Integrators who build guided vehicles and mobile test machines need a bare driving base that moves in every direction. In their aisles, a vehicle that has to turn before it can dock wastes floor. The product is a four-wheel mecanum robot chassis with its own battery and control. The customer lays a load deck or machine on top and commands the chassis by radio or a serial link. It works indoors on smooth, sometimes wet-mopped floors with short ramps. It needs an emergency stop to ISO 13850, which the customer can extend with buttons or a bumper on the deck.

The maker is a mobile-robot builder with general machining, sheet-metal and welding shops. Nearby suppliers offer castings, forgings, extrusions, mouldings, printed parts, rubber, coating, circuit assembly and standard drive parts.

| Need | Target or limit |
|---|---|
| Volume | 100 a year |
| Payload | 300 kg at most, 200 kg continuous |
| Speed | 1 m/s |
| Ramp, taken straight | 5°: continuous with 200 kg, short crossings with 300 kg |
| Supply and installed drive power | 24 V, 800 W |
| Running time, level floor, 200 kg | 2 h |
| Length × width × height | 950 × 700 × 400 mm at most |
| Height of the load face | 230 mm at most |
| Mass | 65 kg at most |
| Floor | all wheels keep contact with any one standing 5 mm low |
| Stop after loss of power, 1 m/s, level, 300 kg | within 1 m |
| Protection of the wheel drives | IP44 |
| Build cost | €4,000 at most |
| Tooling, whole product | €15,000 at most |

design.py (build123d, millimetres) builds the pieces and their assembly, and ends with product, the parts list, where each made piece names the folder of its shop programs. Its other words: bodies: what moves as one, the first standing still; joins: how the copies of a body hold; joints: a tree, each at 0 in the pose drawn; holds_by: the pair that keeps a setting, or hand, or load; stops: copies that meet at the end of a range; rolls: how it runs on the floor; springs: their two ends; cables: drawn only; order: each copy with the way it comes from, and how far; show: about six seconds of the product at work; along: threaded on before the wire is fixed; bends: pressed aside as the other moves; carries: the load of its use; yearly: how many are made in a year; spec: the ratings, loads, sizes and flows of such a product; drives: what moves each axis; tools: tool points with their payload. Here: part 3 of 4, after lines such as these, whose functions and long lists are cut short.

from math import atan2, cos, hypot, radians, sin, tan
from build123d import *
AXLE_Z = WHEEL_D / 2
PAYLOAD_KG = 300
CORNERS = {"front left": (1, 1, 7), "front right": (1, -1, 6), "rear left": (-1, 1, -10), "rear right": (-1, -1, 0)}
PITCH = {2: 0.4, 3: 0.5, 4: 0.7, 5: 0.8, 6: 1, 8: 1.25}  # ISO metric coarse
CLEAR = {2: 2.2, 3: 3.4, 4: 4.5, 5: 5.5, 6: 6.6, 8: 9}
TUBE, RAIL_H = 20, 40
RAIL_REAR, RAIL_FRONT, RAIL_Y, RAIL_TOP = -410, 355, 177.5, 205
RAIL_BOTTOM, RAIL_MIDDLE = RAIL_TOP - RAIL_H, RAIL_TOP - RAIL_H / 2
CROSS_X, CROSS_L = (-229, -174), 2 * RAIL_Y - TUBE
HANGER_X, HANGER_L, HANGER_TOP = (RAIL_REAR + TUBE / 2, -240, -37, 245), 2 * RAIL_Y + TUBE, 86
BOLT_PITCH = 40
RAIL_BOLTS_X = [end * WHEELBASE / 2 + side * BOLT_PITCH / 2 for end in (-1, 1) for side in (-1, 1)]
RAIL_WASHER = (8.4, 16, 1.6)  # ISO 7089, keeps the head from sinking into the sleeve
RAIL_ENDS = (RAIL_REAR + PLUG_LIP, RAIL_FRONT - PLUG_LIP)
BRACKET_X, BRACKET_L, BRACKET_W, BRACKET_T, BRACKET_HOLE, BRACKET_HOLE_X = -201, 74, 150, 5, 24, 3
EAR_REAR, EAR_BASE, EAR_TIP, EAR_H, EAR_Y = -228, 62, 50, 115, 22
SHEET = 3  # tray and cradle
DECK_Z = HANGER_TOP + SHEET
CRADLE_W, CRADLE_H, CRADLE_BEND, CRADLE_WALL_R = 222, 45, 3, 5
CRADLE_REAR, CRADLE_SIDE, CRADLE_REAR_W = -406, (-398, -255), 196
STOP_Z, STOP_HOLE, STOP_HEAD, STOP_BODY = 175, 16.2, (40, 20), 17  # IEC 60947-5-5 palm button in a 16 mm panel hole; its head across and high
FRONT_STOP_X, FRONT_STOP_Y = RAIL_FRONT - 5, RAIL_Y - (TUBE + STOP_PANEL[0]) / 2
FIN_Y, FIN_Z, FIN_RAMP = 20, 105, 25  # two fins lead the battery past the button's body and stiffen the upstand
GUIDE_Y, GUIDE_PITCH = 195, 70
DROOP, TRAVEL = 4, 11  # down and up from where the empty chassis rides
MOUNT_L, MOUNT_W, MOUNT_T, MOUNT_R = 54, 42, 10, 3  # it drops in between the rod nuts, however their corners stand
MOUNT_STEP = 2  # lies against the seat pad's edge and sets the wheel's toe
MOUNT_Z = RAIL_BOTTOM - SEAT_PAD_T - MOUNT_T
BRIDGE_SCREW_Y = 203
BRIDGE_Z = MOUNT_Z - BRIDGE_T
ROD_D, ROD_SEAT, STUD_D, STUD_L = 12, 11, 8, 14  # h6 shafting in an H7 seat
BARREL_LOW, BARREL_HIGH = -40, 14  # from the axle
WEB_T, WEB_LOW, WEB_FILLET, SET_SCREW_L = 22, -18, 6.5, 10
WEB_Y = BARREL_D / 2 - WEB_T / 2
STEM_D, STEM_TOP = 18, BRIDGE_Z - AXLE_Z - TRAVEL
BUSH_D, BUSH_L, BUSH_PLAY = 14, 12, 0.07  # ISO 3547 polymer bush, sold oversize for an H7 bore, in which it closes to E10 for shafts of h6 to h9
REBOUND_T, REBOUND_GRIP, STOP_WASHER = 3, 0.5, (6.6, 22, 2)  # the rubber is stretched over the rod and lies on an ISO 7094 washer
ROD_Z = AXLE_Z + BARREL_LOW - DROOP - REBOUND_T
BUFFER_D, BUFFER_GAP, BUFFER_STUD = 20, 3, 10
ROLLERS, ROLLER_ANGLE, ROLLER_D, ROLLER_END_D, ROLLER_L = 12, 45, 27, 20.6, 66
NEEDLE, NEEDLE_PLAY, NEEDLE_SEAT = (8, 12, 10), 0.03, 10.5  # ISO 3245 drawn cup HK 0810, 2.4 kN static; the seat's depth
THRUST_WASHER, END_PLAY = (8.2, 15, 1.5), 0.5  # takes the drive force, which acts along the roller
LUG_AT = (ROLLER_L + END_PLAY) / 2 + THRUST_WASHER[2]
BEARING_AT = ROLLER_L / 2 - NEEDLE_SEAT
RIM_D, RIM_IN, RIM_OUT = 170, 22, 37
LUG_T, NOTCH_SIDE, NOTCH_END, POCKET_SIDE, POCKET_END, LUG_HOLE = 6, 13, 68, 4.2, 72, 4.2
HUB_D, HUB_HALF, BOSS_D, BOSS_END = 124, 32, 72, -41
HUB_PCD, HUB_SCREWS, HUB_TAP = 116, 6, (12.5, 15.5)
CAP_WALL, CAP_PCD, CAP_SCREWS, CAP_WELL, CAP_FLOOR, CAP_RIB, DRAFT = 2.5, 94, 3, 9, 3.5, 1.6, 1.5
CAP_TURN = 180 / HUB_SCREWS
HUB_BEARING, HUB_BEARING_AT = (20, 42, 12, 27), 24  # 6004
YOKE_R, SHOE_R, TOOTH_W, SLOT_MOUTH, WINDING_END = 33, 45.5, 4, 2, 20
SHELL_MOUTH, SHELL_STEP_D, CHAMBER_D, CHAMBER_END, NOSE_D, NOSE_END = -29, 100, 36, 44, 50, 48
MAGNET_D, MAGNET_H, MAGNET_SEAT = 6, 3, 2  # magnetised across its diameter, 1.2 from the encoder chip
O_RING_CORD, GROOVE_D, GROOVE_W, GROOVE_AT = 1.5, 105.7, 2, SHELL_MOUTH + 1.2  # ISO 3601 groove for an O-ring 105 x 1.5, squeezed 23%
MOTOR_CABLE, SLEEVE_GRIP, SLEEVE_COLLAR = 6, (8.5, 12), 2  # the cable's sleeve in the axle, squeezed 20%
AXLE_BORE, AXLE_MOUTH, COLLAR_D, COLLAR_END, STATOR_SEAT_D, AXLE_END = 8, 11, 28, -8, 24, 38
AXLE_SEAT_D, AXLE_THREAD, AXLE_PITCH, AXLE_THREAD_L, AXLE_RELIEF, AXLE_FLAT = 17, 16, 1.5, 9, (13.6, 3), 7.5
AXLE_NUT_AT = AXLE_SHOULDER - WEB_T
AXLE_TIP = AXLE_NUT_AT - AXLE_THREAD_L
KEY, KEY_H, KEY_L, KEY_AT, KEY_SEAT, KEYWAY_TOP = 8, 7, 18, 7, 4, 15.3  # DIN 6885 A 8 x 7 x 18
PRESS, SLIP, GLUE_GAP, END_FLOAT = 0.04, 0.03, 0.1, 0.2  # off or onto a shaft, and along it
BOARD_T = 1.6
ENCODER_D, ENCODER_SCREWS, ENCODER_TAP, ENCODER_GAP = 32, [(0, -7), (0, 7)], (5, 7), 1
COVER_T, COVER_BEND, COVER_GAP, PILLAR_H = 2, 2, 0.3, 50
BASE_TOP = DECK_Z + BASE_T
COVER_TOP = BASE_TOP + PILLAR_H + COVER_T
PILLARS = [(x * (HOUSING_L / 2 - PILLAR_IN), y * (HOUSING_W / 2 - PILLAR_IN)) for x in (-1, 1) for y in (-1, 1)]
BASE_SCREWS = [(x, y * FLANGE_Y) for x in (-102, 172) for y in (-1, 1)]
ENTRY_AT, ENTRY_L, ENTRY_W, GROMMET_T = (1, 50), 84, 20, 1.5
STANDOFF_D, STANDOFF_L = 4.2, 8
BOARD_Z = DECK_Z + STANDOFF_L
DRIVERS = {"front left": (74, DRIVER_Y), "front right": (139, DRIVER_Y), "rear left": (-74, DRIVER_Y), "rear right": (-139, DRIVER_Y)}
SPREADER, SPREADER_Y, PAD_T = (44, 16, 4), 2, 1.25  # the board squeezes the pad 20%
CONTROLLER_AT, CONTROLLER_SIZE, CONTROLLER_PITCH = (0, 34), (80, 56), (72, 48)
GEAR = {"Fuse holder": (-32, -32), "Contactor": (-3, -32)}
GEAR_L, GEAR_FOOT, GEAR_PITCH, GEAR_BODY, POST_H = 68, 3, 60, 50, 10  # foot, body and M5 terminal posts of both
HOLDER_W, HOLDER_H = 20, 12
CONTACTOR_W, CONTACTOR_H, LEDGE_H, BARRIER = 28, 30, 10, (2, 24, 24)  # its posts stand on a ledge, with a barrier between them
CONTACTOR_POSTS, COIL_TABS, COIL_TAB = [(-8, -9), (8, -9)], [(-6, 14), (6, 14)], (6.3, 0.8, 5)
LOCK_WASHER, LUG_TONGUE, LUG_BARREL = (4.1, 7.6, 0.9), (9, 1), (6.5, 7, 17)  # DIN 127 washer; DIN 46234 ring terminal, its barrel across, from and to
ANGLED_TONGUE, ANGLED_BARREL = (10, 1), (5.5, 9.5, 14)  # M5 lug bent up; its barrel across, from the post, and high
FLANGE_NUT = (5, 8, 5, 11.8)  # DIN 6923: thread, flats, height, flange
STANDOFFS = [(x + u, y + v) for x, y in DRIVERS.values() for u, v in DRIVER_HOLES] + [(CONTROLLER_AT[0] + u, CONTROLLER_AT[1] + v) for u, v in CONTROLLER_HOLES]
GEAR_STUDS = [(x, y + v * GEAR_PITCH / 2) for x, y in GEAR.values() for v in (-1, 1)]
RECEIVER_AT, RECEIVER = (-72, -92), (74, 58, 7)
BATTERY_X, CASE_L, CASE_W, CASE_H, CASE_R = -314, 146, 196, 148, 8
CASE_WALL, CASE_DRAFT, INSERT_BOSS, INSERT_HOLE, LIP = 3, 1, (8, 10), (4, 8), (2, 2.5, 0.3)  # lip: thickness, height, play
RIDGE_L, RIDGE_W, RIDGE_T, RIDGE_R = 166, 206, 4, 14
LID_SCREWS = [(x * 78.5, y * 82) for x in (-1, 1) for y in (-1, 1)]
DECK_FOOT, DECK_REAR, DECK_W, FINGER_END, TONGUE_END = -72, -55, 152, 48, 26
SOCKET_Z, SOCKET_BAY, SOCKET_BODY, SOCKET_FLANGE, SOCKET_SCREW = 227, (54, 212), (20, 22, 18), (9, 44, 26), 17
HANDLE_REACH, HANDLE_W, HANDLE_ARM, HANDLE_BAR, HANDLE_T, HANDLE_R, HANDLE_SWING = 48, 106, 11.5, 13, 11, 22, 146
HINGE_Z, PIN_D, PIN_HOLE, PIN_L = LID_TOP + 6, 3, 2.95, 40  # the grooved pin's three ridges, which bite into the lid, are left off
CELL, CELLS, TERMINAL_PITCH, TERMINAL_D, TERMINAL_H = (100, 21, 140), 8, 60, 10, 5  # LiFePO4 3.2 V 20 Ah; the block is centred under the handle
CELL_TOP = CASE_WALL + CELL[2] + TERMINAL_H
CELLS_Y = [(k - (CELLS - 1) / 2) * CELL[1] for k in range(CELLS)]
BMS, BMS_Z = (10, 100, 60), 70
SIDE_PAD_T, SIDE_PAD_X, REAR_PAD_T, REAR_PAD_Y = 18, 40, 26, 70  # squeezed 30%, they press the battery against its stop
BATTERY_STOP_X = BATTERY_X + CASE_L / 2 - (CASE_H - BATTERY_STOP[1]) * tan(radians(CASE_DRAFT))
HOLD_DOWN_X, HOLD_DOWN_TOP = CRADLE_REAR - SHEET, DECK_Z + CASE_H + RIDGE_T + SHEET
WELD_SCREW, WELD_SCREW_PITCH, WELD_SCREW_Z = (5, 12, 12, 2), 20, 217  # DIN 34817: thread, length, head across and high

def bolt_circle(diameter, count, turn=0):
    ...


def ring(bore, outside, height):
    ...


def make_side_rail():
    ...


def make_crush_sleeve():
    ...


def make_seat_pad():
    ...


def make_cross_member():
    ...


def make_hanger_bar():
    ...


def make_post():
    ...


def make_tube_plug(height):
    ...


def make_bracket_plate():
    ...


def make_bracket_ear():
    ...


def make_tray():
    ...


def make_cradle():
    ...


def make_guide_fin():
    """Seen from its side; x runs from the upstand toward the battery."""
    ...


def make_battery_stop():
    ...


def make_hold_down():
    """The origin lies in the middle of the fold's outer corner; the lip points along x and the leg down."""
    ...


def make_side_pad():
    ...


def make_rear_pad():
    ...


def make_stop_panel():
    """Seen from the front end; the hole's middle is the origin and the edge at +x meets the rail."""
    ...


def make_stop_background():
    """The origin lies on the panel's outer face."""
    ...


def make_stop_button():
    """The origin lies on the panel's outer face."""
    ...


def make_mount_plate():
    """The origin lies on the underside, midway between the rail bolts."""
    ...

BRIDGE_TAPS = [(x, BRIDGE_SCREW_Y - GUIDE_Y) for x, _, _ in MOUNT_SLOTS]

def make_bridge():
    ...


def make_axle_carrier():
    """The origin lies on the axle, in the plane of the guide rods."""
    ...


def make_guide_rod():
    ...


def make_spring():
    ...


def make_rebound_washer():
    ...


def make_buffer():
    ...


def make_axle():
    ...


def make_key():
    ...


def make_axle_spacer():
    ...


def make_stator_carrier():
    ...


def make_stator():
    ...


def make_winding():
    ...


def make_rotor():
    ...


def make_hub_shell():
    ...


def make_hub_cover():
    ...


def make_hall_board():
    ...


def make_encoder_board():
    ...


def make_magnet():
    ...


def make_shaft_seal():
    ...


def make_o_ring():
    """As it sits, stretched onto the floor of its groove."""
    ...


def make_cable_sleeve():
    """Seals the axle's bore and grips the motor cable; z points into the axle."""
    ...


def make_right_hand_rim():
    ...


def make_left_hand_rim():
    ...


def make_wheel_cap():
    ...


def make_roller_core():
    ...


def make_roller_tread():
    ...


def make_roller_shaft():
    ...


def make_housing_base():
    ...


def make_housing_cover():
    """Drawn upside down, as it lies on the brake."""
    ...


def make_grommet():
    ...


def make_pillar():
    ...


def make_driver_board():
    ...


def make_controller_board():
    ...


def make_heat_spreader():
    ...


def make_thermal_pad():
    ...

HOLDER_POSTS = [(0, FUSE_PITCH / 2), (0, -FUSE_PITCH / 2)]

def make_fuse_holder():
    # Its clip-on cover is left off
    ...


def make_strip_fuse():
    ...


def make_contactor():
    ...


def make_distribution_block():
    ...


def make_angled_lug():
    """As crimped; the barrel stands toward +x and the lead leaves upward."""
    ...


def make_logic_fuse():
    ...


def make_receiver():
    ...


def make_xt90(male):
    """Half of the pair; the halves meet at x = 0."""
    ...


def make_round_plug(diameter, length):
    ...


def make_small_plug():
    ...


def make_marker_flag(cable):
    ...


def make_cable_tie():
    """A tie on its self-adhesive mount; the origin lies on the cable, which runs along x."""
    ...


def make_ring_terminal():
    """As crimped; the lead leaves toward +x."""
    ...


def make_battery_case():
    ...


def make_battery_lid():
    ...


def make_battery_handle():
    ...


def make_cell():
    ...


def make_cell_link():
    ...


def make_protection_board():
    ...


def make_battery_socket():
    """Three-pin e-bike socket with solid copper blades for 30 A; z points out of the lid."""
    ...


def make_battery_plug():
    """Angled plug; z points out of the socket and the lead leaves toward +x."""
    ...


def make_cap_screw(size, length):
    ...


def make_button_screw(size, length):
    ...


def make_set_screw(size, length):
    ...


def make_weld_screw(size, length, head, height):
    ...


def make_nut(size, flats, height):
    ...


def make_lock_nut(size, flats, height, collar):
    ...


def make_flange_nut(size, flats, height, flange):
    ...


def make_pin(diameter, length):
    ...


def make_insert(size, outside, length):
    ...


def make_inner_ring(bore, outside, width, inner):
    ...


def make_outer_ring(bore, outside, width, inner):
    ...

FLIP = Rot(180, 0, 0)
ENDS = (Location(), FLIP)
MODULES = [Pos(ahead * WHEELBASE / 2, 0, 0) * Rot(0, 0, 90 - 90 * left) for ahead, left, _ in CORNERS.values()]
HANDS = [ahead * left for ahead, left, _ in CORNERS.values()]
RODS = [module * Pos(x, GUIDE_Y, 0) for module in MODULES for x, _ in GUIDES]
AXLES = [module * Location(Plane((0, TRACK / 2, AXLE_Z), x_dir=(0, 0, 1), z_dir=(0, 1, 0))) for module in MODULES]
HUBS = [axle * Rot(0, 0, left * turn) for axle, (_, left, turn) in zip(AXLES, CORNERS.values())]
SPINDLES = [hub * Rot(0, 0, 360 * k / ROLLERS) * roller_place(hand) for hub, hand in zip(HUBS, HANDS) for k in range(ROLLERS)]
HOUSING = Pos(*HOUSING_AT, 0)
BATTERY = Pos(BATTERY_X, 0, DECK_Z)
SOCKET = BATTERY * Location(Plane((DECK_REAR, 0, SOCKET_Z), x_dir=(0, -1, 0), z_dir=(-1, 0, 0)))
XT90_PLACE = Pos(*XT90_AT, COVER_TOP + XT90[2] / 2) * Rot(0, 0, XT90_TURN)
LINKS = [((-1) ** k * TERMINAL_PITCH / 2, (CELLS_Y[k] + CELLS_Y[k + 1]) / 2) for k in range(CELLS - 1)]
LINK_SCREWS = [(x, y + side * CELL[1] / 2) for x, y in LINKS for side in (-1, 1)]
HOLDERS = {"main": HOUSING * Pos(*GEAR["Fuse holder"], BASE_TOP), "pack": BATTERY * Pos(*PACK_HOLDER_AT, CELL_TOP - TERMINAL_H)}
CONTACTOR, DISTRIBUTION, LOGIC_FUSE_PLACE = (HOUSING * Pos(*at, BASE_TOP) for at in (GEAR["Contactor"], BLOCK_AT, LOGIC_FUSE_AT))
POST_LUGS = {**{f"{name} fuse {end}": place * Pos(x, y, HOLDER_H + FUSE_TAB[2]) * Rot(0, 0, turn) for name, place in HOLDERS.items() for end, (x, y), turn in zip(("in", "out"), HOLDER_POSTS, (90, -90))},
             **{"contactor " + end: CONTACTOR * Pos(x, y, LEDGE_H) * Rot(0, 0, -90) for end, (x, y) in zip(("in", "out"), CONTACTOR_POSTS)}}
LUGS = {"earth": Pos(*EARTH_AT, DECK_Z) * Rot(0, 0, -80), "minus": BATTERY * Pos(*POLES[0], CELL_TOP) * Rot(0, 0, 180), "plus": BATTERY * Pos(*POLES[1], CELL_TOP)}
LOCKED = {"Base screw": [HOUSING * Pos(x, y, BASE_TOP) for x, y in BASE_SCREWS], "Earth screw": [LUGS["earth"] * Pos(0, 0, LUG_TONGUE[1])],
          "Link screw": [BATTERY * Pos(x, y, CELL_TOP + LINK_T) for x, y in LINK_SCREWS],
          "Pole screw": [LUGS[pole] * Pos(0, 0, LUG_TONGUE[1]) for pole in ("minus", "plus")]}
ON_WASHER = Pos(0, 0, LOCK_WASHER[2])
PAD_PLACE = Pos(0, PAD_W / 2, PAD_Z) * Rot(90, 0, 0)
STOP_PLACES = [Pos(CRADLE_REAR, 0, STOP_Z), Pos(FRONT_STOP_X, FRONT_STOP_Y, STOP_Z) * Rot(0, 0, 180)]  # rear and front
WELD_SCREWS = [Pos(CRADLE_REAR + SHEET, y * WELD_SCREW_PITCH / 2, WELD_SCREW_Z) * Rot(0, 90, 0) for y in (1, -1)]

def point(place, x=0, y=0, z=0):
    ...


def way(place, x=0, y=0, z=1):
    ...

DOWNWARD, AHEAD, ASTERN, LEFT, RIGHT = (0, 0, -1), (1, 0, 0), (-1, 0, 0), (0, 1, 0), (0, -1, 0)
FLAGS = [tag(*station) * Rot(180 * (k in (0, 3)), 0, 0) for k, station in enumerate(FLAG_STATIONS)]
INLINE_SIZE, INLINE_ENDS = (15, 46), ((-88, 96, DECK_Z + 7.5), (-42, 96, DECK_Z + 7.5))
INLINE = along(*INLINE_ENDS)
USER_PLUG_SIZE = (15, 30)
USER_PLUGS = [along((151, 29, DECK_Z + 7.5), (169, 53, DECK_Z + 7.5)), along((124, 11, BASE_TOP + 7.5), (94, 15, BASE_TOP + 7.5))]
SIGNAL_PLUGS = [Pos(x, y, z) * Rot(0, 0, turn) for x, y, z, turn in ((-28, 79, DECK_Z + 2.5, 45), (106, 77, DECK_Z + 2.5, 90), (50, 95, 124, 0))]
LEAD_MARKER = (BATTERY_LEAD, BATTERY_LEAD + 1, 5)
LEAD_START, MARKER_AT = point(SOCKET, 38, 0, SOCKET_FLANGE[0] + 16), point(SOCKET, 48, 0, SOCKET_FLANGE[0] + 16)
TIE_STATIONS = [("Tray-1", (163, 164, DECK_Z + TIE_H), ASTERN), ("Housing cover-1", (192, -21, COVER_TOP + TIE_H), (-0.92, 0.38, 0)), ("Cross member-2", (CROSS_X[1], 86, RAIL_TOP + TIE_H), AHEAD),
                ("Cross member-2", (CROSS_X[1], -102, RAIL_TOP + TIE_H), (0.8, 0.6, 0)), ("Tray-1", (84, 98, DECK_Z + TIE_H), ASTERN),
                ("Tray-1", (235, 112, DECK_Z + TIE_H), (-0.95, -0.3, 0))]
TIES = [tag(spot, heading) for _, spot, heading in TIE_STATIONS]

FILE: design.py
if __name__ == "__main__":
    rail, sleeve, seat_pad, cross_member, hanger, post, ear = make_side_rail(), make_crush_sleeve(), make_seat_pad(), make_cross_member(), make_hanger_bar(), make_post(), make_bracket_ear()

    rail_plug, bar_plug, side_pad, rear_pad, fin = make_tube_plug(RAIL_H), make_tube_plug(TUBE), make_side_pad(), make_rear_pad(), make_guide_fin()
    mount, bridge, carrier, rod, spring, rebound, buffer = make_mount_plate(), make_bridge(), make_axle_carrier(), make_guide_rod(), make_spring(), make_rebound_washer(), make_buffer()
    bush, stop_washer, rod_nut, axle_nut = ring(ROD_D + BUSH_PLAY, BUSH_D + PRESS, BUSH_L), ring(*STOP_WASHER), make_lock_nut(STUD_D, 13, 6.8, 2.4), make_nut(AXLE_THREAD, 24, 8)
    axle, spacer, key, stator_carrier, stator, winding, rotor = make_axle(), make_axle_spacer(), make_key(), make_stator_carrier(), make_stator(), make_winding(), make_rotor()
    shell, cover, hall, encoder, magnet, seal = make_hub_shell(), make_hub_cover(), make_hall_board(), make_encoder_board(), make_magnet(), make_shaft_seal()
    hub_inner, hub_outer, o_ring, cable_sleeve = make_inner_ring(*HUB_BEARING), make_outer_ring(*HUB_BEARING), make_o_ring(), make_cable_sleeve()
    right_rim, left_rim, cap, core, tread, shaft = make_right_hand_rim(), make_left_hand_rim(), make_wheel_cap(), make_roller_core(), make_roller_tread(), make_roller_shaft()
    needle, thrust_washer, encoder_washer, lock_washer = ring(NEEDLE[0] + NEEDLE_PLAY, *NEEDLE[1:]), ring(*THRUST_WASHER), ring(CLEAR[2], 4, ENCODER_GAP), ring(*LOCK_WASHER)
    rail_bolt, rail_washer, bridge_screw, stop_screw, set_screw = make_cap_screw(8, 65), ring(*RAIL_WASHER), make_cap_screw(5, 25), make_button_screw(6, 12), make_set_screw(6, SET_SCREW_L)
    roller_screw, cap_screw, encoder_screw, hub_screw = make_cap_screw(4, 10), make_cap_screw(4, 8), make_cap_screw(2, 6), make_cap_screw(4, 16)
    button_m4, short_m4, button_m3, socket_screw = make_button_screw(4, 8), make_button_screw(4, 6), make_button_screw(3, 8), make_button_screw(3, 10)
    driver, spreader, thermal_pad, pillar, standoff = make_driver_board(), make_heat_spreader(), make_thermal_pad(), make_pillar(), ring(3, STANDOFF_D, STANDOFF_L)
    pillar_stud, gear_stud, nut_m3, insert, hinge_pin = make_pin(4, 10), make_pin(3, 10), make_nut(3, 5.5, 2.4), make_insert(3, 4, 4), make_pin(PIN_D, PIN_L)
    cell, link, flag, small_plug, tie, lug = make_cell(), make_cell_link(), make_marker_flag(MOTOR_CABLE), make_small_plug(), make_cable_tie(), make_ring_terminal()
    holder, strip_fuse, angled_lug, flange_nut, weld_screw = make_fuse_holder(), make_strip_fuse(), make_angled_lug(), make_flange_nut(*FLANGE_NUT), make_weld_screw(*WELD_SCREW)
    assembly = Compound(children=[
        *[Pos(0, y * RAIL_Y, RAIL_MIDDLE) * rail for y in (1, -1)],  # Side rail
        *[Pos(x, y * RAIL_Y, RAIL_BOTTOM) * sleeve for y in (1, -1) for x in RAIL_BOLTS_X],  # Crush sleeve
        *[place * Pos(0, RAIL_Y, RAIL_BOTTOM) * seat_pad for place in MODULES],  # Seat pad
        *[Pos(x, 0, RAIL_MIDDLE) * cross_member for x in CROSS_X],  # Cross member
        *[Pos(x, 0, HANGER_TOP - TUBE / 2) * hanger for x in HANGER_X],  # Hanger bar
        *[Pos(x, y * RAIL_Y, HANGER_TOP) * Rot(0, 0, 90 - 90 * y) * post for y in (1, -1) for x in HANGER_X],  # Post
        *[Pos(x, y * RAIL_Y, RAIL_MIDDLE) * Rot(90, turn, 0) * rail_plug for y in (1, -1) for x, turn in zip(RAIL_ENDS, (-90, 90))],  # Rail plug
        *[Pos(x, y * HANGER_L / 2, HANGER_TOP - TUBE / 2) * Rot(-90 * y, 0, 0) * bar_plug for y in (1, -1) for x in HANGER_X],  # Bar plug
        Pos(BRACKET_X, 0, RAIL_TOP) * make_bracket_plate(),  # Bracket plate-1
        *[Pos(EAR_REAR, y * EAR_Y + BRACKET_T / 2, RAIL_TOP + BRACKET_T) * Rot(90, 0, 0) * ear for y in (1, -1)],  # Bracket ear
        Pos(0, 0, HANGER_TOP) * make_tray(),  # Tray-1
        Pos(0, 0, HANGER_TOP) * make_cradle(),  # Cradle-1
        *[Pos(CRADLE_REAR + SHEET, y * FIN_Y + SHEET / 2, FIN_Z) * Rot(90, 0, 0) * fin for y in (1, -1)],  # Guide fin
        Pos(BATTERY_STOP_X, 0, DECK_Z) * Location(Plane.YZ) * make_battery_stop(),  # Battery stop-1
        *[Pos(BATTERY_X + x * SIDE_PAD_X, y * (CRADLE_W / 2 - SHEET), 0) * Rot(0, 0, -90 * y) * PAD_PLACE * side_pad for y in (1, -1) for x in (-1, 1)],  # Side pad
        *[Pos(CRADLE_REAR + SHEET, y * REAR_PAD_Y, 0) * PAD_PLACE * rear_pad for y in (1, -1)],  # Rear pad
        Pos(FRONT_STOP_X - SHEET, FRONT_STOP_Y, STOP_Z) * Location(Plane.YZ) * make_stop_panel(),  # Stop panel-1
        *[place * Rot(0, -90, 0) * make_stop_background() for place in STOP_PLACES],  # Stop background
        *[place * Rot(0, -90, 0) * make_stop_button() for place in STOP_PLACES],  # Stop button
        *[place * Pos(SHEET, 0, 0) * Rot(0, 90, 0) * ring(16, 21, 4) for place in STOP_PLACES],  # Stop button nut
        *[place * Pos(0, RAIL_Y, MOUNT_Z) * mount for place in MODULES],  # Mount plate
        *[place * Pos(x * BOLT_PITCH / 2, RAIL_Y, RAIL_TOP) * rail_washer for place in MODULES for x in (-1, 1)],  # Rail washer
        *[place * Pos(x * BOLT_PITCH / 2, RAIL_Y, RAIL_TOP + RAIL_WASHER[2]) * rail_bolt for place in MODULES for x in (-1, 1)],  # Rail bolt
        *[place * Pos(0, GUIDE_Y, BRIDGE_Z) * bridge for place in MODULES],  # Bridge
        *[place * Pos(x, BRIDGE_SCREW_Y, MOUNT_Z + MOUNT_T + MOUNT_STEP) * bridge_screw for place in MODULES for x, _ in BRIDGE_TAPS],  # Bridge screw
        *[place * Pos(0, 0, ROD_Z) * rod for place in RODS],  # Guide rod
        *[place * Pos(0, 0, MOUNT_Z) * Rot(0, 0, 30) * rod_nut for place in RODS],  # Rod nut
        *[place * Pos(0, 0, AXLE_Z + BARREL_HIGH) * spring for place in RODS],  # Spring
        *[place * Pos(0, 0, ROD_Z) * rebound for place in RODS],  # Rebound washer
        *[place * Pos(0, 0, ROD_Z - STOP_WASHER[2]) * stop_washer for place in RODS],  # Stop washer
        *[place * Pos(0, 0, ROD_Z - STOP_WASHER[2]) * FLIP * stop_screw for place in RODS],  # Stop screw
        *[place * Pos(0, GUIDE_Y, AXLE_Z) * carrier for place in MODULES],  # Axle carrier
        *[place * Pos(0, 0, AXLE_Z + z) * bush for place in RODS for z in (STEM_TOP - BUSH_L, BARREL_LOW)],  # Bush
        *[place * Pos(0, GUIDE_Y, BRIDGE_Z) * FLIP * buffer for place in MODULES],  # Buffer
        *[place * Pos(0, GUIDE_Y + WEB_Y, AXLE_Z - AXLE_FLAT - SET_SCREW_L) * FLIP * set_screw for place in MODULES],  # Set screw
        *[place * axle for place in AXLES],  # Axle
        *[place * spacer for place in AXLES],  # Axle spacer
        *[place * Pos(0, 0, AXLE_NUT_AT) * FLIP * Rot(0, 0, 30) * axle_nut for place in AXLES],  # Axle nut
        *[place * Pos(0, 0, AXLE_TIP) * cable_sleeve for place in AXLES],  # Cable sleeve
        *[place * Pos(KEY_SEAT - STATOR_SEAT_D / 2, 0, KEY_AT) * key for place in AXLES],  # Key
        *[place * Rot(0, 0, 180) * stator_carrier for place in AXLES],  # Stator carrier
        *[place * stator for place in AXLES],  # Stator
        *[place * winding for place in AXLES],  # Winding
        *[place * Pos(0, 0, -WINDING_END - BOARD_T) * Rot(0, 0, 180) * hall for place in AXLES],  # Hall board
        *[place * Pos(x, y, AXLE_END) * encoder_washer for place in AXLES for x, y in ENCODER_SCREWS],  # Encoder washer
        *[place * Pos(0, 0, AXLE_END + ENCODER_GAP) * encoder for place in AXLES],  # Encoder board
        *[place * Pos(x, y, AXLE_END + ENCODER_GAP + BOARD_T) * encoder_screw for place in AXLES for x, y in ENCODER_SCREWS],  # Encoder screw
        *[place * end * Pos(0, 0, HUB_BEARING_AT) * hub_inner for place in AXLES for end in ENDS],  # Hub bearing inner ring
        *[place * end * Pos(0, 0, HUB_BEARING_AT) * hub_outer for place in HUBS for end in ENDS],  # Hub bearing outer ring
        *[place * shell for place in HUBS],  # Hub shell
        *[place * rotor for place in HUBS],  # Rotor
        *[place * Pos(0, 0, CHAMBER_END + MAGNET_SEAT - MAGNET_H) * magnet for place in HUBS],  # Encoder magnet
        *[place * cover for place in HUBS],  # Hub cover
        *[place * Pos(0, 0, BOSS_END) * seal for place in HUBS],  # Shaft seal
        *[place * Pos(0, 0, GROOVE_AT + GROOVE_W / 2) * o_ring for place in HUBS],  # O-ring
        *[place * end * right_rim for place, hand in zip(HUBS, HANDS) if hand > 0 for end in ENDS],  # Right-hand rim
        *[place * end * left_rim for place, hand in zip(HUBS, HANDS) if hand < 0 for end in ENDS],  # Left-hand rim
        *[place * Pos(x, y, RIM_OUT) * hub_screw for place in HUBS for x, y in bolt_circle(HUB_PCD, HUB_SCREWS)],  # Rim screw
        *[place * FLIP * Pos(x, y, RIM_OUT) * hub_screw for place in HUBS for x, y in bolt_circle(HUB_PCD, HUB_SCREWS)],  # Cover screw
        *[place * Pos(0, 0, RIM_OUT) * cap for place in HUBS],  # Wheel cap
        *[place * Pos(x, y, RIM_OUT + CAP_FLOOR) * cap_screw for place in HUBS for x, y in bolt_circle(CAP_PCD, CAP_SCREWS, CAP_TURN)],  # Cap screw
        *[place * tread for place in SPINDLES],  # Roller tread
        *[place * core for place in SPINDLES],  # Roller core
        *[place * shaft for place in SPINDLES],  # Roller shaft
        *[place * end * Pos(0, 0, BEARING_AT) * needle for place in SPINDLES for end in ENDS],  # Needle bearing
        *[place * end * Pos(0, 0, LUG_AT - THRUST_WASHER[2]) * thrust_washer for place in SPINDLES for end in ENDS],  # Thrust washer
        *[place * end * Pos(0, 0, LUG_AT + LUG_T) * roller_screw for place in SPINDLES for end in ENDS],  # Roller screw
        HOUSING * Pos(0, 0, DECK_Z) * make_housing_base(),  # Housing base-1
        *[place * lock_washer for places in LOCKED.values() for place in places],  # Lock washer
        *[place * lug for place in LUGS.values()],  # Ring terminal
        *[place * ON_WASHER * button_m4 for place in LOCKED["Base screw"]],  # Base screw
        LOCKED["Earth screw"][0] * ON_WASHER * short_m4,  # Earth screw-1
        *[HOUSING * Pos(x, y, DECK_Z) * standoff for x, y in STANDOFFS],  # Standoff
        *[HOUSING * Pos(x, y, DECK_Z) * pillar_stud for x, y in PILLARS],  # Pillar stud
        *[HOUSING * Pos(x, y, DECK_Z) * gear_stud for x, y in GEAR_STUDS],  # Switchgear stud
        *[HOUSING * Pos(x, y, BASE_TOP + GEAR_FOOT) * nut_m3 for x, y in GEAR_STUDS],  # Switchgear nut
        *[HOUSING * Pos(x, y, BASE_TOP) * pillar for x, y in PILLARS],  # Pillar
        *[HOUSING * Pos(x, y + SPREADER_Y, BASE_TOP) * spreader for x, y in DRIVERS.values()],  # Heat spreader
        *[HOUSING * Pos(x, y + SPREADER_Y, BASE_TOP + SPREADER[2]) * thermal_pad for x, y in DRIVERS.values()],  # Thermal pad
        *[HOUSING * Pos(x, y, BOARD_Z) * driver for x, y in DRIVERS.values()],  # Driver board
        HOUSING * Pos(*CONTROLLER_AT, BOARD_Z) * make_controller_board(),  # Controller board-1
        *[HOUSING * Pos(x, y, BOARD_Z + BOARD_T) * button_m3 for x, y in STANDOFFS],  # Board screw
        CONTACTOR * make_contactor(),  # Contactor-1
        *[place * holder for place in HOLDERS.values()],  # Fuse holder
        HOLDERS["main"] * Pos(0, 0, HOLDER_H) * strip_fuse,  # Main fuse-1
        *[place * angled_lug for place in POST_LUGS.values()],  # Angled lug
        *[place * Pos(0, 0, ANGLED_TONGUE[1]) * flange_nut for name, place in POST_LUGS.items() if "fuse" in name],  # Fuse nut
        *[place * Pos(0, 0, ANGLED_TONGUE[1]) * flange_nut for name, place in POST_LUGS.items() if "contactor" in name],  # Contactor nut
        DISTRIBUTION * make_distribution_block(),  # Distribution block-1
        LOGIC_FUSE_PLACE * make_logic_fuse(),  # Logic fuse-1
        HOUSING * Pos(0, 0, COVER_TOP) * FLIP * make_housing_cover(),  # Housing cover-1
        HOUSING * Pos(*ENTRY_AT, COVER_TOP - COVER_T / 2) * make_grommet(),  # Grommet-1
        *[HOUSING * Pos(x, y, COVER_TOP) * button_m4 for x, y in PILLARS],  # Housing screw
        Pos(*RECEIVER_AT, COVER_TOP) * make_receiver(),  # Receiver-1
        XT90_PLACE * make_xt90(male=True),  # XT90 plug-1
        XT90_PLACE * make_xt90(male=False),  # XT90 socket-1
        *[place * flag for place in FLAGS],  # Marker flag
        Pos(*MARKER_AT) * Rot(90, 0, 0) * ring(*LEAD_MARKER),  # Lead marker-1
        *[place * tie for place in TIES],  # Cable tie
        INLINE * make_round_plug(*INLINE_SIZE),  # Inline connector-1
        *[place * make_round_plug(*USER_PLUG_SIZE) for place in USER_PLUGS],  # User plug
        *[place * small_plug for place in SIGNAL_PLUGS],  # Signal plug
        BATTERY * make_battery_case(),  # Battery case-1
        *[BATTERY * Pos(x, y, CASE_H) * insert for x, y in LID_SCREWS],  # Insert
        *[BATTERY * Pos(0, y, CASE_WALL) * cell for y in CELLS_Y],  # Cell
        *[BATTERY * Pos(x, y, CELL_TOP) * link for x, y in LINKS],  # Cell link
        *[place * ON_WASHER * button_m4 for place in LOCKED["Link screw"]],  # Link screw
        *[place * ON_WASHER * button_m4 for place in LOCKED["Pole screw"]],  # Pole screw
        HOLDERS["pack"] * Pos(0, 0, HOLDER_H) * strip_fuse,  # Pack fuse-1
        BATTERY * Pos(-CELL[0] / 2, 0, BMS_Z) * make_protection_board(),  # Protection board-1
        BATTERY * make_battery_lid(),  # Battery lid-1
        *[BATTERY * Pos(x, y, CASE_H + RIDGE_T) * button_m3 for x, y in LID_SCREWS],  # Lid screw
        BATTERY * Pos(0, 0, HINGE_Z) * make_battery_handle(),  # Battery handle-1
        *[BATTERY * Pos(0, y * (DECK_W / 2 - 1), HINGE_Z) * Rot(90 * y, 0, 0) * hinge_pin for y in (1, -1)],  # Hinge pin
        SOCKET * make_battery_socket(),  # Battery socket-1
        *[SOCKET * Pos(x * SOCKET_SCREW, 0, 3) * socket_screw for x in (-1, 1)],  # Socket screw
        *[SOCKET * Pos(x * SOCKET_SCREW, 0, -CASE_WALL) * FLIP * nut_m3 for x in (-1, 1)],  # Socket nut
        SOCKET * Pos(0, 0, SOCKET_FLANGE[0]) * make_battery_plug(),  # Battery plug-1
        *[place * weld_screw for place in WELD_SCREWS],  # Weld screw
        Pos(HOLD_DOWN_X, 0, HOLD_DOWN_TOP) * make_hold_down(),  # Hold-down-1
        *[place * FLIP * Pos(0, 0, 2 * SHEET) * flange_nut for place in WELD_SCREWS],  # Hold-down nut
    ])


def copy(piece, number=1):
    return f"{piece}-{number}"


def share(piece, each, index):
    """The copies of a piece that belong to one wheel, rod or roller."""
    return [copy(piece, each * index + k + 1) for k in range(each)]


def made(material, finish, *names):
    return {name: {"folder": name.lower().replace(" ", "_").replace("-", "_"), "material": material, "finish": finish} for name in names}


def bought(name, finish=None, material=None, grams=None, **more):
    return {key: value for key, value in dict(bought=name, finish=finish, material=material, grams=grams, **more).items() if value}


def thread(size, start, end, male=False, pitch=None):
    return {"male": male, "d": size, "pitch": pitch or PITCH[size], "from": list(start), "to": list(end)}


def put(copies, direction=None, travel=None):
    step = {"put": [copies] if isinstance(copies, str) else list(copies)}
    return step | ({"from": list(direction), "travel": travel} if direction else {})


def singly(copies, direction, travel):
    return [put(name, direction, travel) for name in copies]


def group(name, steps, direction, travel):
    return [{"group": name, "steps": steps}, put("@" + name, direction, travel)]


def lock_washers(screw):
    screws = [name for name, places in LOCKED.items() for _ in places]
    return [copy("Lock washer", k + 1) for k, name in enumerate(screws) if name == screw]


def ring_terminal(name):
    return copy("Ring terminal", list(LUGS).index(name) + 1)


def on_posts(unit):
    """The lugs on a fuse holder's or the contactor's posts, and then their nuts."""
    numbers = [k for k, name in enumerate(POST_LUGS) if name.startswith(unit)]
    nuts = share("Contactor nut", 2, 0) if unit == "contactor" else [copy("Fuse nut", k + 1) for k in numbers]
    return [put([copy("Angled lug", k + 1) for k in numbers], ABOVE, 15), put(nuts, ABOVE, 15)]


def seat_pads(side):
    return [copy("Seat pad", i + 1) for i, (_, left, _) in enumerate(CORNERS.values()) if left == 1 - 2 * side]


def rims(index):
    return share("Right-hand rim" if HANDS[index] > 0 else "Left-hand rim", 2, HANDS[:index].count(HANDS[index]))


ABOVE, BELOW = (0, 0, 1), (0, 0, -1)
BLACK_PAINT, ZINC, BLACK_STEEL, ANODISED = "#1b1f1f paint", "zinc steel", "blackened steel", "black anodised"
NAMES = list(CORNERS)
ROLLER_NAMES = [f"{name} roller {k + 1}" for name in NAMES for k in range(ROLLERS)]
SPRUNG = {"Axle carrier": 1, "Bush": 4, "Set screw": 1, "Axle": 1, "Axle spacer": 1, "Axle nut": 1, "Cable sleeve": 1, "Key": 1, "Stator carrier": 1, "Stator": 1, "Winding": 1, "Hall board": 1,
          "Encoder washer": 2, "Encoder board": 1, "Encoder screw": 2, "Hub bearing inner ring": 2}
TURNING = {"Hub shell": 1, "Rotor": 1, "Encoder magnet": 1, "Hub cover": 1, "Shaft seal": 1, "O-ring": 1, "Hub bearing outer ring": 2, "Rim screw": HUB_SCREWS, "Cover screw": HUB_SCREWS, "Wheel cap": 1,
           "Cap screw": CAP_SCREWS, "Roller shaft": ROLLERS, "Thrust washer": 2 * ROLLERS, "Roller screw": 2 * ROLLERS}
ROLLING = {"Roller tread": 1, "Roller core": 1, "Needle bearing": 2}


def parts(counts, index):
    return [name for piece, each in counts.items() for name in share(piece, each, index)]


def roller_steps(n):
    place = SPINDLES[n]
    ends = [way(place), way(place, z=-1)]
    both = lambda piece, travel: [put(name, end, travel) for name, end in zip(share(piece, 2, n), ends)]
    steps = [put(copy("Roller core", n + 1)), put(copy("Roller tread", n + 1), ends[0], 70), *both("Needle bearing", 15), put(copy("Roller shaft", n + 1), ends[1], 80), *both("Thrust washer", 8)]
    # The roller drops into its two seats; its screws are driven from both ends at once, so that each holds the shaft for the other.
    return [*group(ROLLER_NAMES[n], steps, way(place, 1, 0, 0), 35), *both("Roller screw", 20)]


def module_steps(i):
    name, one = NAMES[i], lambda piece: copy(piece, i + 1)
    out, inward, down = way(AXLES[i]), way(AXLES[i], z=-1), way(AXLES[i], -1, 0, 0)
    bearings = list(zip(share("Hub bearing inner ring", 2, i), share("Hub bearing outer ring", 2, i)))
    bushes = share("Bush", 4, i)
    wheel = [put(one("Axle")), put(one("Key"), down, 10),
             *group(name + " stator", [put(one("Stator carrier")), put([one("Stator"), one("Winding")], inward, 45), put(one("Hall board"), inward, 10)], out, 65),
             put(bearings[0], out, 20), put(bearings[1], inward, 50), put(share("Encoder washer", 2, i), out, 5), put(one("Encoder board"), out, 5), put(share("Encoder screw", 2, i), out, 10),
             # Shell and cover are warmed to 70 C, and drop over the bearings in a fixture that holds back the magnets' pull.
             *group(name + " shell", [put(one("Hub shell")), put(one("Encoder magnet"), inward, 80), put(one("Rotor"), inward, 50)], out, 85),
             *group(name + " cover", [put(one("Hub cover")), put(one("Shaft seal"), inward, 10), put(one("O-ring"), out, 8)], inward, 60),
             put(one("Axle spacer"), inward, 45), put(one("Cable sleeve"), inward, 20)]
    # The outer rim is free to turn on its pilot until the rollers are in: that opens the gap for each shaft, and takes up the tolerances.
    wheel += [put(rims(i)[1], inward, 60), put(share("Cover screw", HUB_SCREWS, i), inward, 25), put(rims(i)[0], out, 30), *[step for n in range(i * ROLLERS, (i + 1) * ROLLERS) for step in roller_steps(n)],
              put(share("Rim screw", HUB_SCREWS, i), out, 20), put(one("Wheel cap"), out, 20), put(share("Cap screw", CAP_SCREWS, i), out, 25)]
    slide = [put(one("Axle carrier")), put(bushes[0::2], ABOVE, 30), put(bushes[1::2], BELOW, 20)]
    module = [put(one("Bridge")), put(share("Guide rod", 2, i), BELOW, 30), put(share("Rod nut", 2, i), ABOVE, 12), put(one("Buffer"), BELOW, 15),
              put(share("Spring", 2, i), BELOW, 100), *group(name + " slide", slide, BELOW, 90),
              put(share("Rebound washer", 2, i), BELOW, 8), put(share("Stop washer", 2, i), BELOW, 5), put(share("Stop screw", 2, i), BELOW, 15),
              put(one("Mount plate"), ABOVE, 15), put(share("Bridge screw", 3, i), ABOVE, 25),
              # A slotted 24 mm socket, 34 across, goes over the motor cable and between the barrels to the axle nut.
              *group(name + " wheel", wheel, out, 40), put(one("Set screw"), BELOW, 15), put(one("Axle nut"), inward, 15)]
    return [*group(name + " module", module, BELOW, 180), put(share("Rail washer", 2, i), ABOVE, 5), put(share("Rail bolt", 2, i), ABOVE, 60)]


def frame_steps():
    rail = lambda k: group(f"rail {k + 1}", [put(copy("Side rail", k + 1)), put(share("Crush sleeve", 4, k), BELOW, 45), put(seat_pads(k), BELOW, 10)], ABOVE, 50)
    cradle = [put("Cradle-1"), put(share("Weld screw", 2, 0), AHEAD, 15)]
    return [put(share("Hanger bar", 4, 0)), put("Tray-1", ABOVE, 20), *group("cradle", cradle, ABOVE, 20), put("Battery stop-1", ABOVE, 20), put(share("Guide fin", 2, 0), AHEAD, 10),
            put(share("Post", 8, 0), ABOVE, 30), *rail(0), *rail(1), put(share("Cross member", 2, 0), ABOVE, 50), put("Stop panel-1", RIGHT, 20),
            put("Bracket plate-1", ABOVE, 20), put(share("Bracket ear", 2, 0), ABOVE, 20),
            put(share("Rail plug", 4, 0)[0::2], ASTERN, 15), put(share("Rail plug", 4, 0)[1::2], AHEAD, 15), put(share("Bar plug", 4, 0), LEFT, 15), put(share("Bar plug", 4, 1), RIGHT, 15),
            put("Stop background-1", ASTERN, 25), put("Stop background-2", AHEAD, 25), put("Stop button-1", ASTERN, 25), put("Stop button-2", AHEAD, 25),
            put("Stop button nut-1", AHEAD, 20), put("Stop button nut-2", ASTERN, 20), put(share("Side pad", 4, 0), ABOVE, 40), put(share("Rear pad", 2, 0), ABOVE, 40)]


def housing_steps():
    base = [put("Housing base-1"), put(share("Standoff", len(STANDOFFS), 0), BELOW, 12), put(share("Pillar stud", 4, 0) + share("Switchgear stud", len(GEAR_STUDS), 0), BELOW, 14),
            put(share("Heat spreader", 4, 0), ABOVE, 10), put(share("Thermal pad", 4, 0), ABOVE, 10), put([*share("Driver board", 4, 0), "Controller board-1"], ABOVE, 20),
            put(share("Board screw", len(STANDOFFS), 0), ABOVE, 25), put([copy(unit) for unit in (*GEAR, "Distribution block", "Logic fuse")], ABOVE, 30), put(share("Switchgear nut", len(GEAR_STUDS), 0), ABOVE, 25),
            put("Main fuse-1", ABOVE, 15), *on_posts("main"), *on_posts("contactor"), put(share("Pillar", 4, 0), ABOVE, 15)]
    return [*group("electronics", base, ABOVE, 130), put(ring_terminal("earth"), ABOVE, 10), put(lock_washers("Base screw") + lock_washers("Earth screw"), ABOVE, 5),
            put([*share("Base screw", len(BASE_SCREWS), 0), "Earth screw-1"], ABOVE, 15),
            *group("housing cover", [put("Housing cover-1"), put("Grommet-1", ABOVE, 8), put("Receiver-1", ABOVE, 10)], ABOVE, 70), put(share("Housing screw", 4, 0), ABOVE, 15),
            *group("XT90", [put("XT90 plug-1"), put("XT90 socket-1", way(XT90_PLACE, -1, 0, 0), 12)], ABOVE, 20),
            put(["Inline connector-1", *share("User plug", len(USER_PLUGS), 0), *share("Signal plug", len(SIGNAL_PLUGS), 0), *share("Marker flag", len(FLAGS), 0)], ABOVE, 20),
            *singly(share("Cable tie", len(TIES), 0), ABOVE, 20)]

def battery_steps():
    lid = [put(["Battery lid-1", "Battery handle-1", *share("Hinge pin", 2, 0)]), put("Battery socket-1", ASTERN, 35), put(share("Socket screw", 2, 0), ASTERN, 25), put(share("Socket nut", 2, 0), AHEAD, 8)]
    block = [put("Cell-1"), *singly(share("Cell", CELLS, 0)[1:], LEFT, 10), put([*share("Cell link", len(LINKS), 0), ring_terminal("minus"), ring_terminal("plus")], ABOVE, 10),
             put(lock_washers("Link screw") + lock_washers("Pole screw"), ABOVE, 10), put(share("Link screw", len(LINK_SCREWS), 0) + share("Pole screw", 2, 0), ABOVE, 12), put("Protection board-1", ASTERN, 10),
             put("Fuse holder-2", ABOVE, 10), put("Pack fuse-1", ABOVE, 15), *on_posts("pack")]
    battery = [put("Battery case-1"), put(share("Insert", 4, 0), ABOVE, 10), *group("cell block", block, ABOVE, 160), *group("lid", lid, ABOVE, 35), put(share("Lid screw", 4, 0), ABOVE, 15)]
    return [*group("battery", battery, ABOVE, 250), put("Hold-down-1", ASTERN, 40), put(share("Hold-down nut", 2, 0), ASTERN, 20), put(["Battery plug-1", "Lead marker-1"], ASTERN, 25)]


def pairs(first, second, kind):
    return [[a, b, kind] for a in ([first] if isinstance(first, str) else first) for b in ([second] if isinstance(second, str) else second)]


def joins():
    """Besides these, every screw and nut of the wheels, suspensions and housing that has no lock of its own is set with a threadlocker that is safe for plastics."""
    listed = pairs("Tray-1", share("Hanger bar", 2, 1), "weld") + pairs("Cradle-1", [*share("Hanger bar", 2, 0), "Battery stop-1", *share("Guide fin", 2, 0)], "weld")  # TIG throughout, but for the weld screws
    listed += pairs("Cradle-1", share("Weld screw", 2, 0), "weld")  # projection-welded before the cradle goes into the frame
    listed += pairs("Side rail-1", "Stop panel-1", "weld") + pairs("Cradle-1", "Stop background-1", "glue") + pairs("Stop panel-1", "Stop background-2", "glue")  # the backgrounds are self-adhesive
    listed += pairs(share("Cross member", 2, 0), [*share("Side rail", 2, 0), "Bracket plate-1"], "weld") + pairs("Bracket plate-1", share("Bracket ear", 2, 0), "weld")
    for side in range(2):
        listed += pairs(copy("Side rail", side + 1), share("Crush sleeve", 4, side) + share("Post", 4, side) + seat_pads(side), "weld")
        listed += pairs(copy("Side rail", side + 1), share("Rail plug", 2, side), "press")  # all tube plugs grip by soft ribs, drawn at the size of the bore
        for bar, post, plug in zip(share("Hanger bar", 4, 0), share("Post", 4, side), share("Bar plug", 4, side)):
            listed += [[bar, post, "weld"], [bar, plug, "press"]]
    for i in range(len(CORNERS)):
        one = lambda piece: copy(piece, i + 1)
        outer_rings = share("Hub bearing outer ring", 2, i)
        listed += pairs(one("Axle carrier"), share("Bush", 4, i), "press") + pairs(one("Axle"), [one("Stator carrier"), one("Cable sleeve"), *share("Hub bearing inner ring", 2, i)], "press")
        listed += [[rod, washer, "press"] for rod, washer in zip(share("Guide rod", 2, i), share("Rebound washer", 2, i))]
        listed += pairs(one("Stator"), one("Stator carrier"), "glue") + pairs(one("Hall board"), one("Winding"), "glue") + pairs(one("Hub shell"), [one("Rotor"), one("Encoder magnet")], "glue")
        listed += pairs(one("Hub shell"), outer_rings[0], "press") + pairs(one("Hub cover"), [outer_rings[1], one("Shaft seal")], "press")
        listed += pairs(one("Heat spreader"), ["Housing base-1", one("Thermal pad")], "glue")  # heat-conducting epoxy below; the pad is self-adhesive
    for n in range(len(SPINDLES)):
        listed += pairs(copy("Roller tread", n + 1), copy("Roller core", n + 1), "overmould") + pairs(copy("Roller core", n + 1), share("Needle bearing", 2, n), "press")
    listed += pairs("Housing base-1", share("Standoff", len(STANDOFFS), 0) + share("Pillar stud", 4, 0) + share("Switchgear stud", len(GEAR_STUDS), 0), "press")  # self-clinching
    listed += pairs("Cradle-1", share("Side pad", 4, 0) + share("Rear pad", 2, 0), "glue") + pairs("Battery case-1", "Cradle-1", "rests")
    listed += pairs("Battery case-1", share("Insert", 4, 0), "press")  # knurled inserts, melted in
    listed += pairs("Battery lid-1", share("Hinge pin", 2, 0), "press")
    # The cells are bedded in silicone; the pack is charged through its socket and changed as a whole.
    listed += pairs("Battery case-1", share("Cell", CELLS, 0), "glue") + pairs("Protection board-1", share("Cell", CELLS, 0)[1:-1], "glue") + pairs("Fuse holder-2", share("Cell", CELLS, 0)[3:6], "glue")
    listed += pairs("Battery plug-1", "Battery socket-1", "press") + pairs("XT90 plug-1", "XT90 socket-1", "press")  # plugged by hand and held by their spring contacts
    listed += pairs("Housing base-1", ["Distribution block-1", "Logic fuse-1"], "glue") + pairs("Housing cover-1", "Receiver-1", "glue")
    return listed + [[copy("Cable tie", k + 1), on, "glue"] for k, (on, _, _) in enumerate(TIE_STATIONS)]


def post_threads(posts, height):
    return [thread(5, (x, y, height + POST_H), (x, y, height), True) for x, y in posts]


def sprung(front, rear):
    return {name + " suspension": front if ahead > 0 else rear for name, (ahead, _, _) in CORNERS.items()}


STATOR_NAME = "wound stator for a frameless outer-rotor motor, 96 x 30, 24 V 200 W, 21 turns a tooth in star"
LID_NAME = "lid with folding handle for a 24 V 20 Ah e-bike battery box"
POST_NUT = bought("DIN 6923 serrated flange nut M5", ZINC, "steel", 2, threads=[thread(5, (0, 0, 0), (0, 0, FLANGE_NUT[2]))])
product = {
    "name": "Mecanum wheel robot chassis",
    "yearly": 100,
    "pieces": {
        **made("stainless steel 304", BLACK_PAINT, "Side rail", "Crush sleeve", "Seat pad", "Cross member", "Hanger bar", "Post", "Bracket plate", "Bracket ear", "Tray", "Cradle", "Battery stop", "Guide fin", "Hold-down", "Stop panel"),
        **made("steel C45", ZINC, "Mount plate", "Bridge", "Axle carrier"),
        **made("hardened shaft steel", "chrome", "Guide rod", "Roller shaft"),
        **made("spring steel", "#1f3f9a paint", "Spring"),
        **made("rubber NBR", "black rubber", "Rebound washer"),
        **made("foam", "black rubber", "Side pad", "Rear pad"),
        **made("alloy steel 42CrMo4", ZINC, "Axle", "Axle spacer"),
        **made("free-cutting steel 11SMnPb30", BLACK_STEEL, "Roller core"),
        **made("aluminium 6061-T6", "aluminium", "Stator carrier", "Heat spreader"),
        **made("aluminium 6061-T6", ANODISED, "Hub shell", "Hub cover", "Right-hand rim", "Left-hand rim"),
        **made("ABS", "#26282a plastic", "Wheel cap"),
        **made("TPU", "#4a4b49 rubber", "Roller tread"),
        **made("FR4", "green plastic", "Hall board", "Encoder board", "Driver board", "Controller board"),
        **made("mild steel S235", BLACK_PAINT, "Housing base"),
        **made("steel DC01", "#2a2c2c paint", "Housing cover"),
        **made("silicone", "grey rubber", "Thermal pad"),
        **made("copper", "copper", "Cell link"),
        "Rail plug": bought("ribbed tube plug 20 x 40", "black plastic", "HDPE", 4),
        "Bar plug": bought("ribbed tube plug 20 x 20", "black plastic", "HDPE", 2),
        "Stop button": bought("emergency stop button with 40 mm mushroom head, latching, normally closed, 24 V 2 A", "#c0281e plastic", "PC", 18, threads=[thread(16, (0, 0, 0), (0, 0, -10), True, 1)]),
        "Stop button nut": bought("ring nut M16 x 1", "black plastic", "PA6", 1, threads=[thread(16, (0, 0, 0), (0, 0, 4), pitch=1)]),
        "Stop background": bought("yellow self-adhesive background plate 54 x 54 x 0.5 for an emergency stop button", "#f2c81e plastic", "PVC", 1.6),
        "Rail washer": bought("ISO7089 M8", BLACK_STEEL),  # 300 HV
        "Rail bolt": bought("ISO4762 M8x65", BLACK_STEEL),  # class 10.9, 30 N m
        "Bridge screw": bought("ISO4762 M5x25", ZINC),  # class 10.9, 7 N m once the rail bolts are in
        "Rod nut": bought("ISO7040 M8", ZINC),  # 10 N m, as the stud is cut from the rod's soft core
        "Stop washer": bought("ISO 7094 large washer 6.6 x 22 x 2", ZINC, "steel", 5),
        "Stop screw": bought("ISO7380 M6x12"),
        "Bush": bought("self-lubricating polymer bush 12 x 14 x 12", "grey plastic", "PA6-GF30", 0.7),
        "Buffer": bought("polyurethane spring buffer 20 x 30, 80 Shore A, with M6 stud", "black rubber", "rubber", 18, threads=[thread(6, (0, 0, 0), (0, 0, -BUFFER_STUD), True)]),
        "Set screw": bought("ISO4026 M6x10"),
        "Axle nut": bought("ISO4035 M16x1.5", ZINC),  # 60 N m
        "Cable sleeve": bought("rubber sealing sleeve for a 6 mm cable in an 8 mm hole", "black rubber", "rubber EPDM", 0.5),
        "Key": bought("DIN 6885 parallel key 8 x 7 x 18", "steel", "steel", 7),
        "Stator": bought(STATOR_NAME, "steel", "steel", 670),
        "Winding": bought(STATOR_NAME, "copper", "copper", 480),
        "Rotor": bought("magnet rotor for a frameless outer-rotor motor, 108 x 34, 30 poles of N42SH", "steel", "steel", 440),
        "Encoder washer": bought("nylon spacer 2.2 x 4 x 1", "white plastic", "PA6", 0.1),
        "Encoder screw": bought("ISO4762 M2x6"),
        "Encoder magnet": bought("MAGNET 6x3"),
        "Hub bearing inner ring": bought("BEARING 6004"),
        "Hub bearing outer ring": bought("BEARING 6004"),
        "Shaft seal": bought("lip seal 25 x 32 x 4", "black rubber", "rubber NBR", 2),
        "O-ring": bought("ORING 105x1.5"),
        "Rim screw": bought("ISO4762 M4x16", BLACK_STEEL),
        "Cover screw": bought("ISO4762 M4x16", BLACK_STEEL),
        "Cap screw": bought("ISO4762 M4x8", BLACK_STEEL),
        "Needle bearing": bought("sealed drawn-cup needle bearing HK0810 RS, 8 x 12 x 10", "steel", "steel", 3),
        "Thrust washer": bought("polymer thrust washer 8 x 15 x 1.5", "#38393a plastic", "PA6-GF30", 0.3),
        "Roller screw": bought("ISO4762 M4x10", "stainless steel"),
        "Lock washer": bought("DIN 127 spring washer 4.1 x 7.6 x 0.9", ZINC, "steel", 0.2),
        "Ring terminal": bought("DIN 46234 ring terminal M4, 6 mm2", "tin", "copper", 1.5),
        "Base screw": bought("ISO7380 M4x8", ZINC),
        "Earth screw": bought("ISO7380 M4x6", ZINC),
        "Standoff": bought("STANDOFF M3x8"),
        "Pillar stud": bought("STUD M4x10"),
        "Switchgear stud": bought("STUD M3x10"),
        "Switchgear nut": bought("ISO4032 M3"),
        "Pillar": bought("hexagon pillar M4 x 50", "brass", "brass", 16, threads=[thread(4, (0, 0, 0), (0, 0, 10)), thread(4, (0, 0, PILLAR_H), (0, 0, PILLAR_H - 10))]),
        "Board screw": bought("ISO7380 M3x8", ZINC),
        "Contactor": bought("DC contactor 24 V coil, 70 A, normally open", "black plastic", "PA6", 70, threads=post_threads(CONTACTOR_POSTS, LEDGE_H)),
        "Contactor nut": POST_NUT,
        "Fuse holder": bought("MIDI fuse holder 32 V with two M5 posts", "black plastic", "PA6", 30, threads=post_threads(HOLDER_POSTS, HOLDER_H)),
        "Main fuse": bought("MIDI strip fuse 30 A 32 V", "#e07820 plastic", "copper", 4),
        "Fuse nut": POST_NUT,
        "Angled lug": bought("angled cable lug M5, 6 mm2", "tin", "copper", 3),
        "Distribution block": bought("two-pole push-in distribution block 41 A, self-adhesive", "grey plastic", "PA6", 35),
        "Logic fuse": bought("mini blade fuse holder with 2 A 32 V fuse, self-adhesive", "black plastic", "PA6", 4),
        "Grommet": bought("rubber grommet strip for 2 mm sheet, cut to length", "black rubber", "rubber", 2),
        "Housing screw": bought("ISO7380 M4x8", BLACK_STEEL),
        "Receiver": bought("2.4 GHz remote control receiver 5 V 0.2 W", "#202222 plastic", "ABS", 30),
        "XT90 plug": bought("XT90 male connector 45 A", "#eec35a plastic", "PA6", 8),
        "XT90 socket": bought("XT90 female connector 45 A", "#eec35a plastic", "PA6", 8),
        "Marker flag": bought("cable marker tag", "#ece43a plastic", "PVC", 0.3),
        "Lead marker": bought("marker sleeve for an 8.5 mm cable", "white plastic", "PVC", 0.1),
        "Cable tie": bought("cable tie on a self-adhesive mount 13 x 13", "black plastic", "PA6", 0.8),
        "Inline connector": bought("two-pole inline connector 24 V 5 A", "black plastic", "PA6", 15),
        "User plug": bought("GX12 cable plug", "chrome", "zinc", 14),
        "Signal plug": bought("two-pole JST signal plug", "white plastic", "PA6", 0.5),
        "Battery case": bought("tub of a 24 V 20 Ah e-bike battery box", "#252828 plastic", "ABS V0", 415),
        "Battery lid": bought(LID_NAME, "#252828 plastic", "ABS V0", 285),
        "Battery handle": bought(LID_NAME, "#252828 plastic", "ABS V0", 24),
        "Hinge pin": bought(LID_NAME, "stainless steel", "stainless steel", 2),
        "Insert": bought("INSERT M3x4"),
        "Cell": bought("LiFePO4 prismatic cell 3.2 V 20 Ah, 100 x 21 x 140", "#2f6fc0 plastic", "aluminium", 620,
                       threads=[thread(4, (x * TERMINAL_PITCH / 2, 0, CELL[2] + TERMINAL_H), (x * TERMINAL_PITCH / 2, 0, CELL[2] + TERMINAL_H - 7)) for x in (-1, 1)]),
        "Link screw": bought("ISO7380 M4x8"),
        "Pole screw": bought("ISO7380 M4x8"),
        "Pack fuse": bought("MIDI strip fuse 40 A 32 V", "#2a9a5a plastic", "copper", 4),
        "Protection board": bought("8S LiFePO4 protection module (BMS) 50 A with balancer and thermistor", "#b8302a paint", "aluminium", 110),
        "Lid screw": bought("ISO7380 M3x8", ZINC),
        "Battery socket": bought("three-pin e-bike battery socket 30 A", "#303334 plastic", "PA6", 22),
        "Socket screw": bought("ISO7380 M3x10", BLACK_STEEL),
        "Socket nut": bought("ISO4032 M3"),
        "Battery plug": bought("angled three-pin e-bike battery plug 30 A", "#2c2d32 plastic", "PVC", 30),
        "Weld screw": bought("DIN 34817 weld screw M5 x 12, A2-70", "stainless steel", "stainless steel 304", 3.5, threads=[thread(WELD_SCREW[0], (0, 0, 0), (0, 0, -WELD_SCREW[1]), True)]),  # masked for coating
        "Hold-down nut": POST_NUT,  # 4 N m, with the lip pressed on the flange
    },
    "bodies": {
        "frame": ["Side rail-1"],
        **{name + " suspension": parts(SPRUNG, i) for i, name in enumerate(NAMES)},
        **{name + " wheel": parts(TURNING, i) + rims(i) for i, name in enumerate(NAMES)},
        **{name: parts(ROLLING, n) for n, name in enumerate(ROLLER_NAMES)},
        "handle": ["Battery handle-1"],
    },
    "joins": joins(),
    "joints": [
        *[{"name": name + " suspension", "type": "slide", "on": "frame", "moves": name + " suspension", "at": point(place, 0, GUIDE_Y, AXLE_Z), "axis": [0, 0, 1], "range": [-DROOP, TRAVEL]} for name, place in zip(NAMES, MODULES)],
        *[{"name": name + " wheel", "type": "hinge", "on": name + " suspension", "moves": name + " wheel", "at": point(place), "axis": [0, 1, 0]} for name, place in zip(NAMES, AXLES)],
        *[{"name": name, "type": "hinge", "on": NAMES[n // ROLLERS] + " wheel", "moves": name, "at": point(SPINDLES[n]), "axis": way(SPINDLES[n])} for n, name in enumerate(ROLLER_NAMES)],
        {"name": "handle", "type": "hinge", "on": "frame", "moves": "handle", "at": point(BATTERY, z=HINGE_Z), "axis": [0, -1, 0], "range": [0, HANDLE_SWING], "holds_by": "hand"},
    ],
    "stops": [stop for i, name in enumerate(NAMES) for stop in (
        {"joint": name + " suspension", "at": -DROOP, "between": [copy("Axle carrier", i + 1), share("Rebound washer", 2, i)[0]]},
        {"joint": name + " suspension", "at": TRAVEL, "between": [copy("Axle carrier", i + 1), copy("Bridge", i + 1)]})]
    + [{"joint": "handle", "at": HANDLE_SWING, "between": ["Battery handle-1", "Battery lid-1"]}],
    "springs": [{"copy": copy("Spring", k + 1), "from": [NAMES[k // 2] + " suspension", point(place, z=AXLE_Z + BARREL_HIGH)], "to": ["frame", point(place, z=BRIDGE_Z)]} for k, place in enumerate(RODS)],
    "bends": [[copy("Buffer", i + 1), copy("Axle carrier", i + 1)] for i in range(len(CORNERS))],
    # Direct drive, 1.1 N m/A (rms), 150 rpm. With the continuous 200 kg, 0.5 m/s2 on the level asks 4.5 N m of each wheel (6.3 of two, going diagonally), and a 5 degree slope taken straight 6.5 N m.
    # With the peak 300 kg these are 6 (8.5) and 9 N m: the drivers give more than the rated torque only for short runs, by an I2t limit, and the controller starts gently on a slope.
    "drives": [{"joint": name + " wheel", "by": [copy("Stator", i + 1), copy("Rotor", i + 1)], "rated": 7, "peak": 11, "speed": 900, "brake": False} for i, name in enumerate(NAMES)],
    # The whole rated payload lies across both rail tops, midway between the axles: each rail carries half of it.
    "tools": [{"on": rail, "at": [0, y * RAIL_Y, RAIL_TOP], "payload_kg": PAYLOAD_KG / 2} for rail, y in zip(share("Side rail", 2, 0), (1, -1))],
    "rolls": {"along": [1, 0, 0], "wheels": [[name + " wheel", *share("Roller tread", ROLLERS, i)] for i, name in enumerate(NAMES)]},
    "carries": [{"on": share("Side rail", 2, 0), "newtons": round(PAYLOAD_KG * 9.81)}],
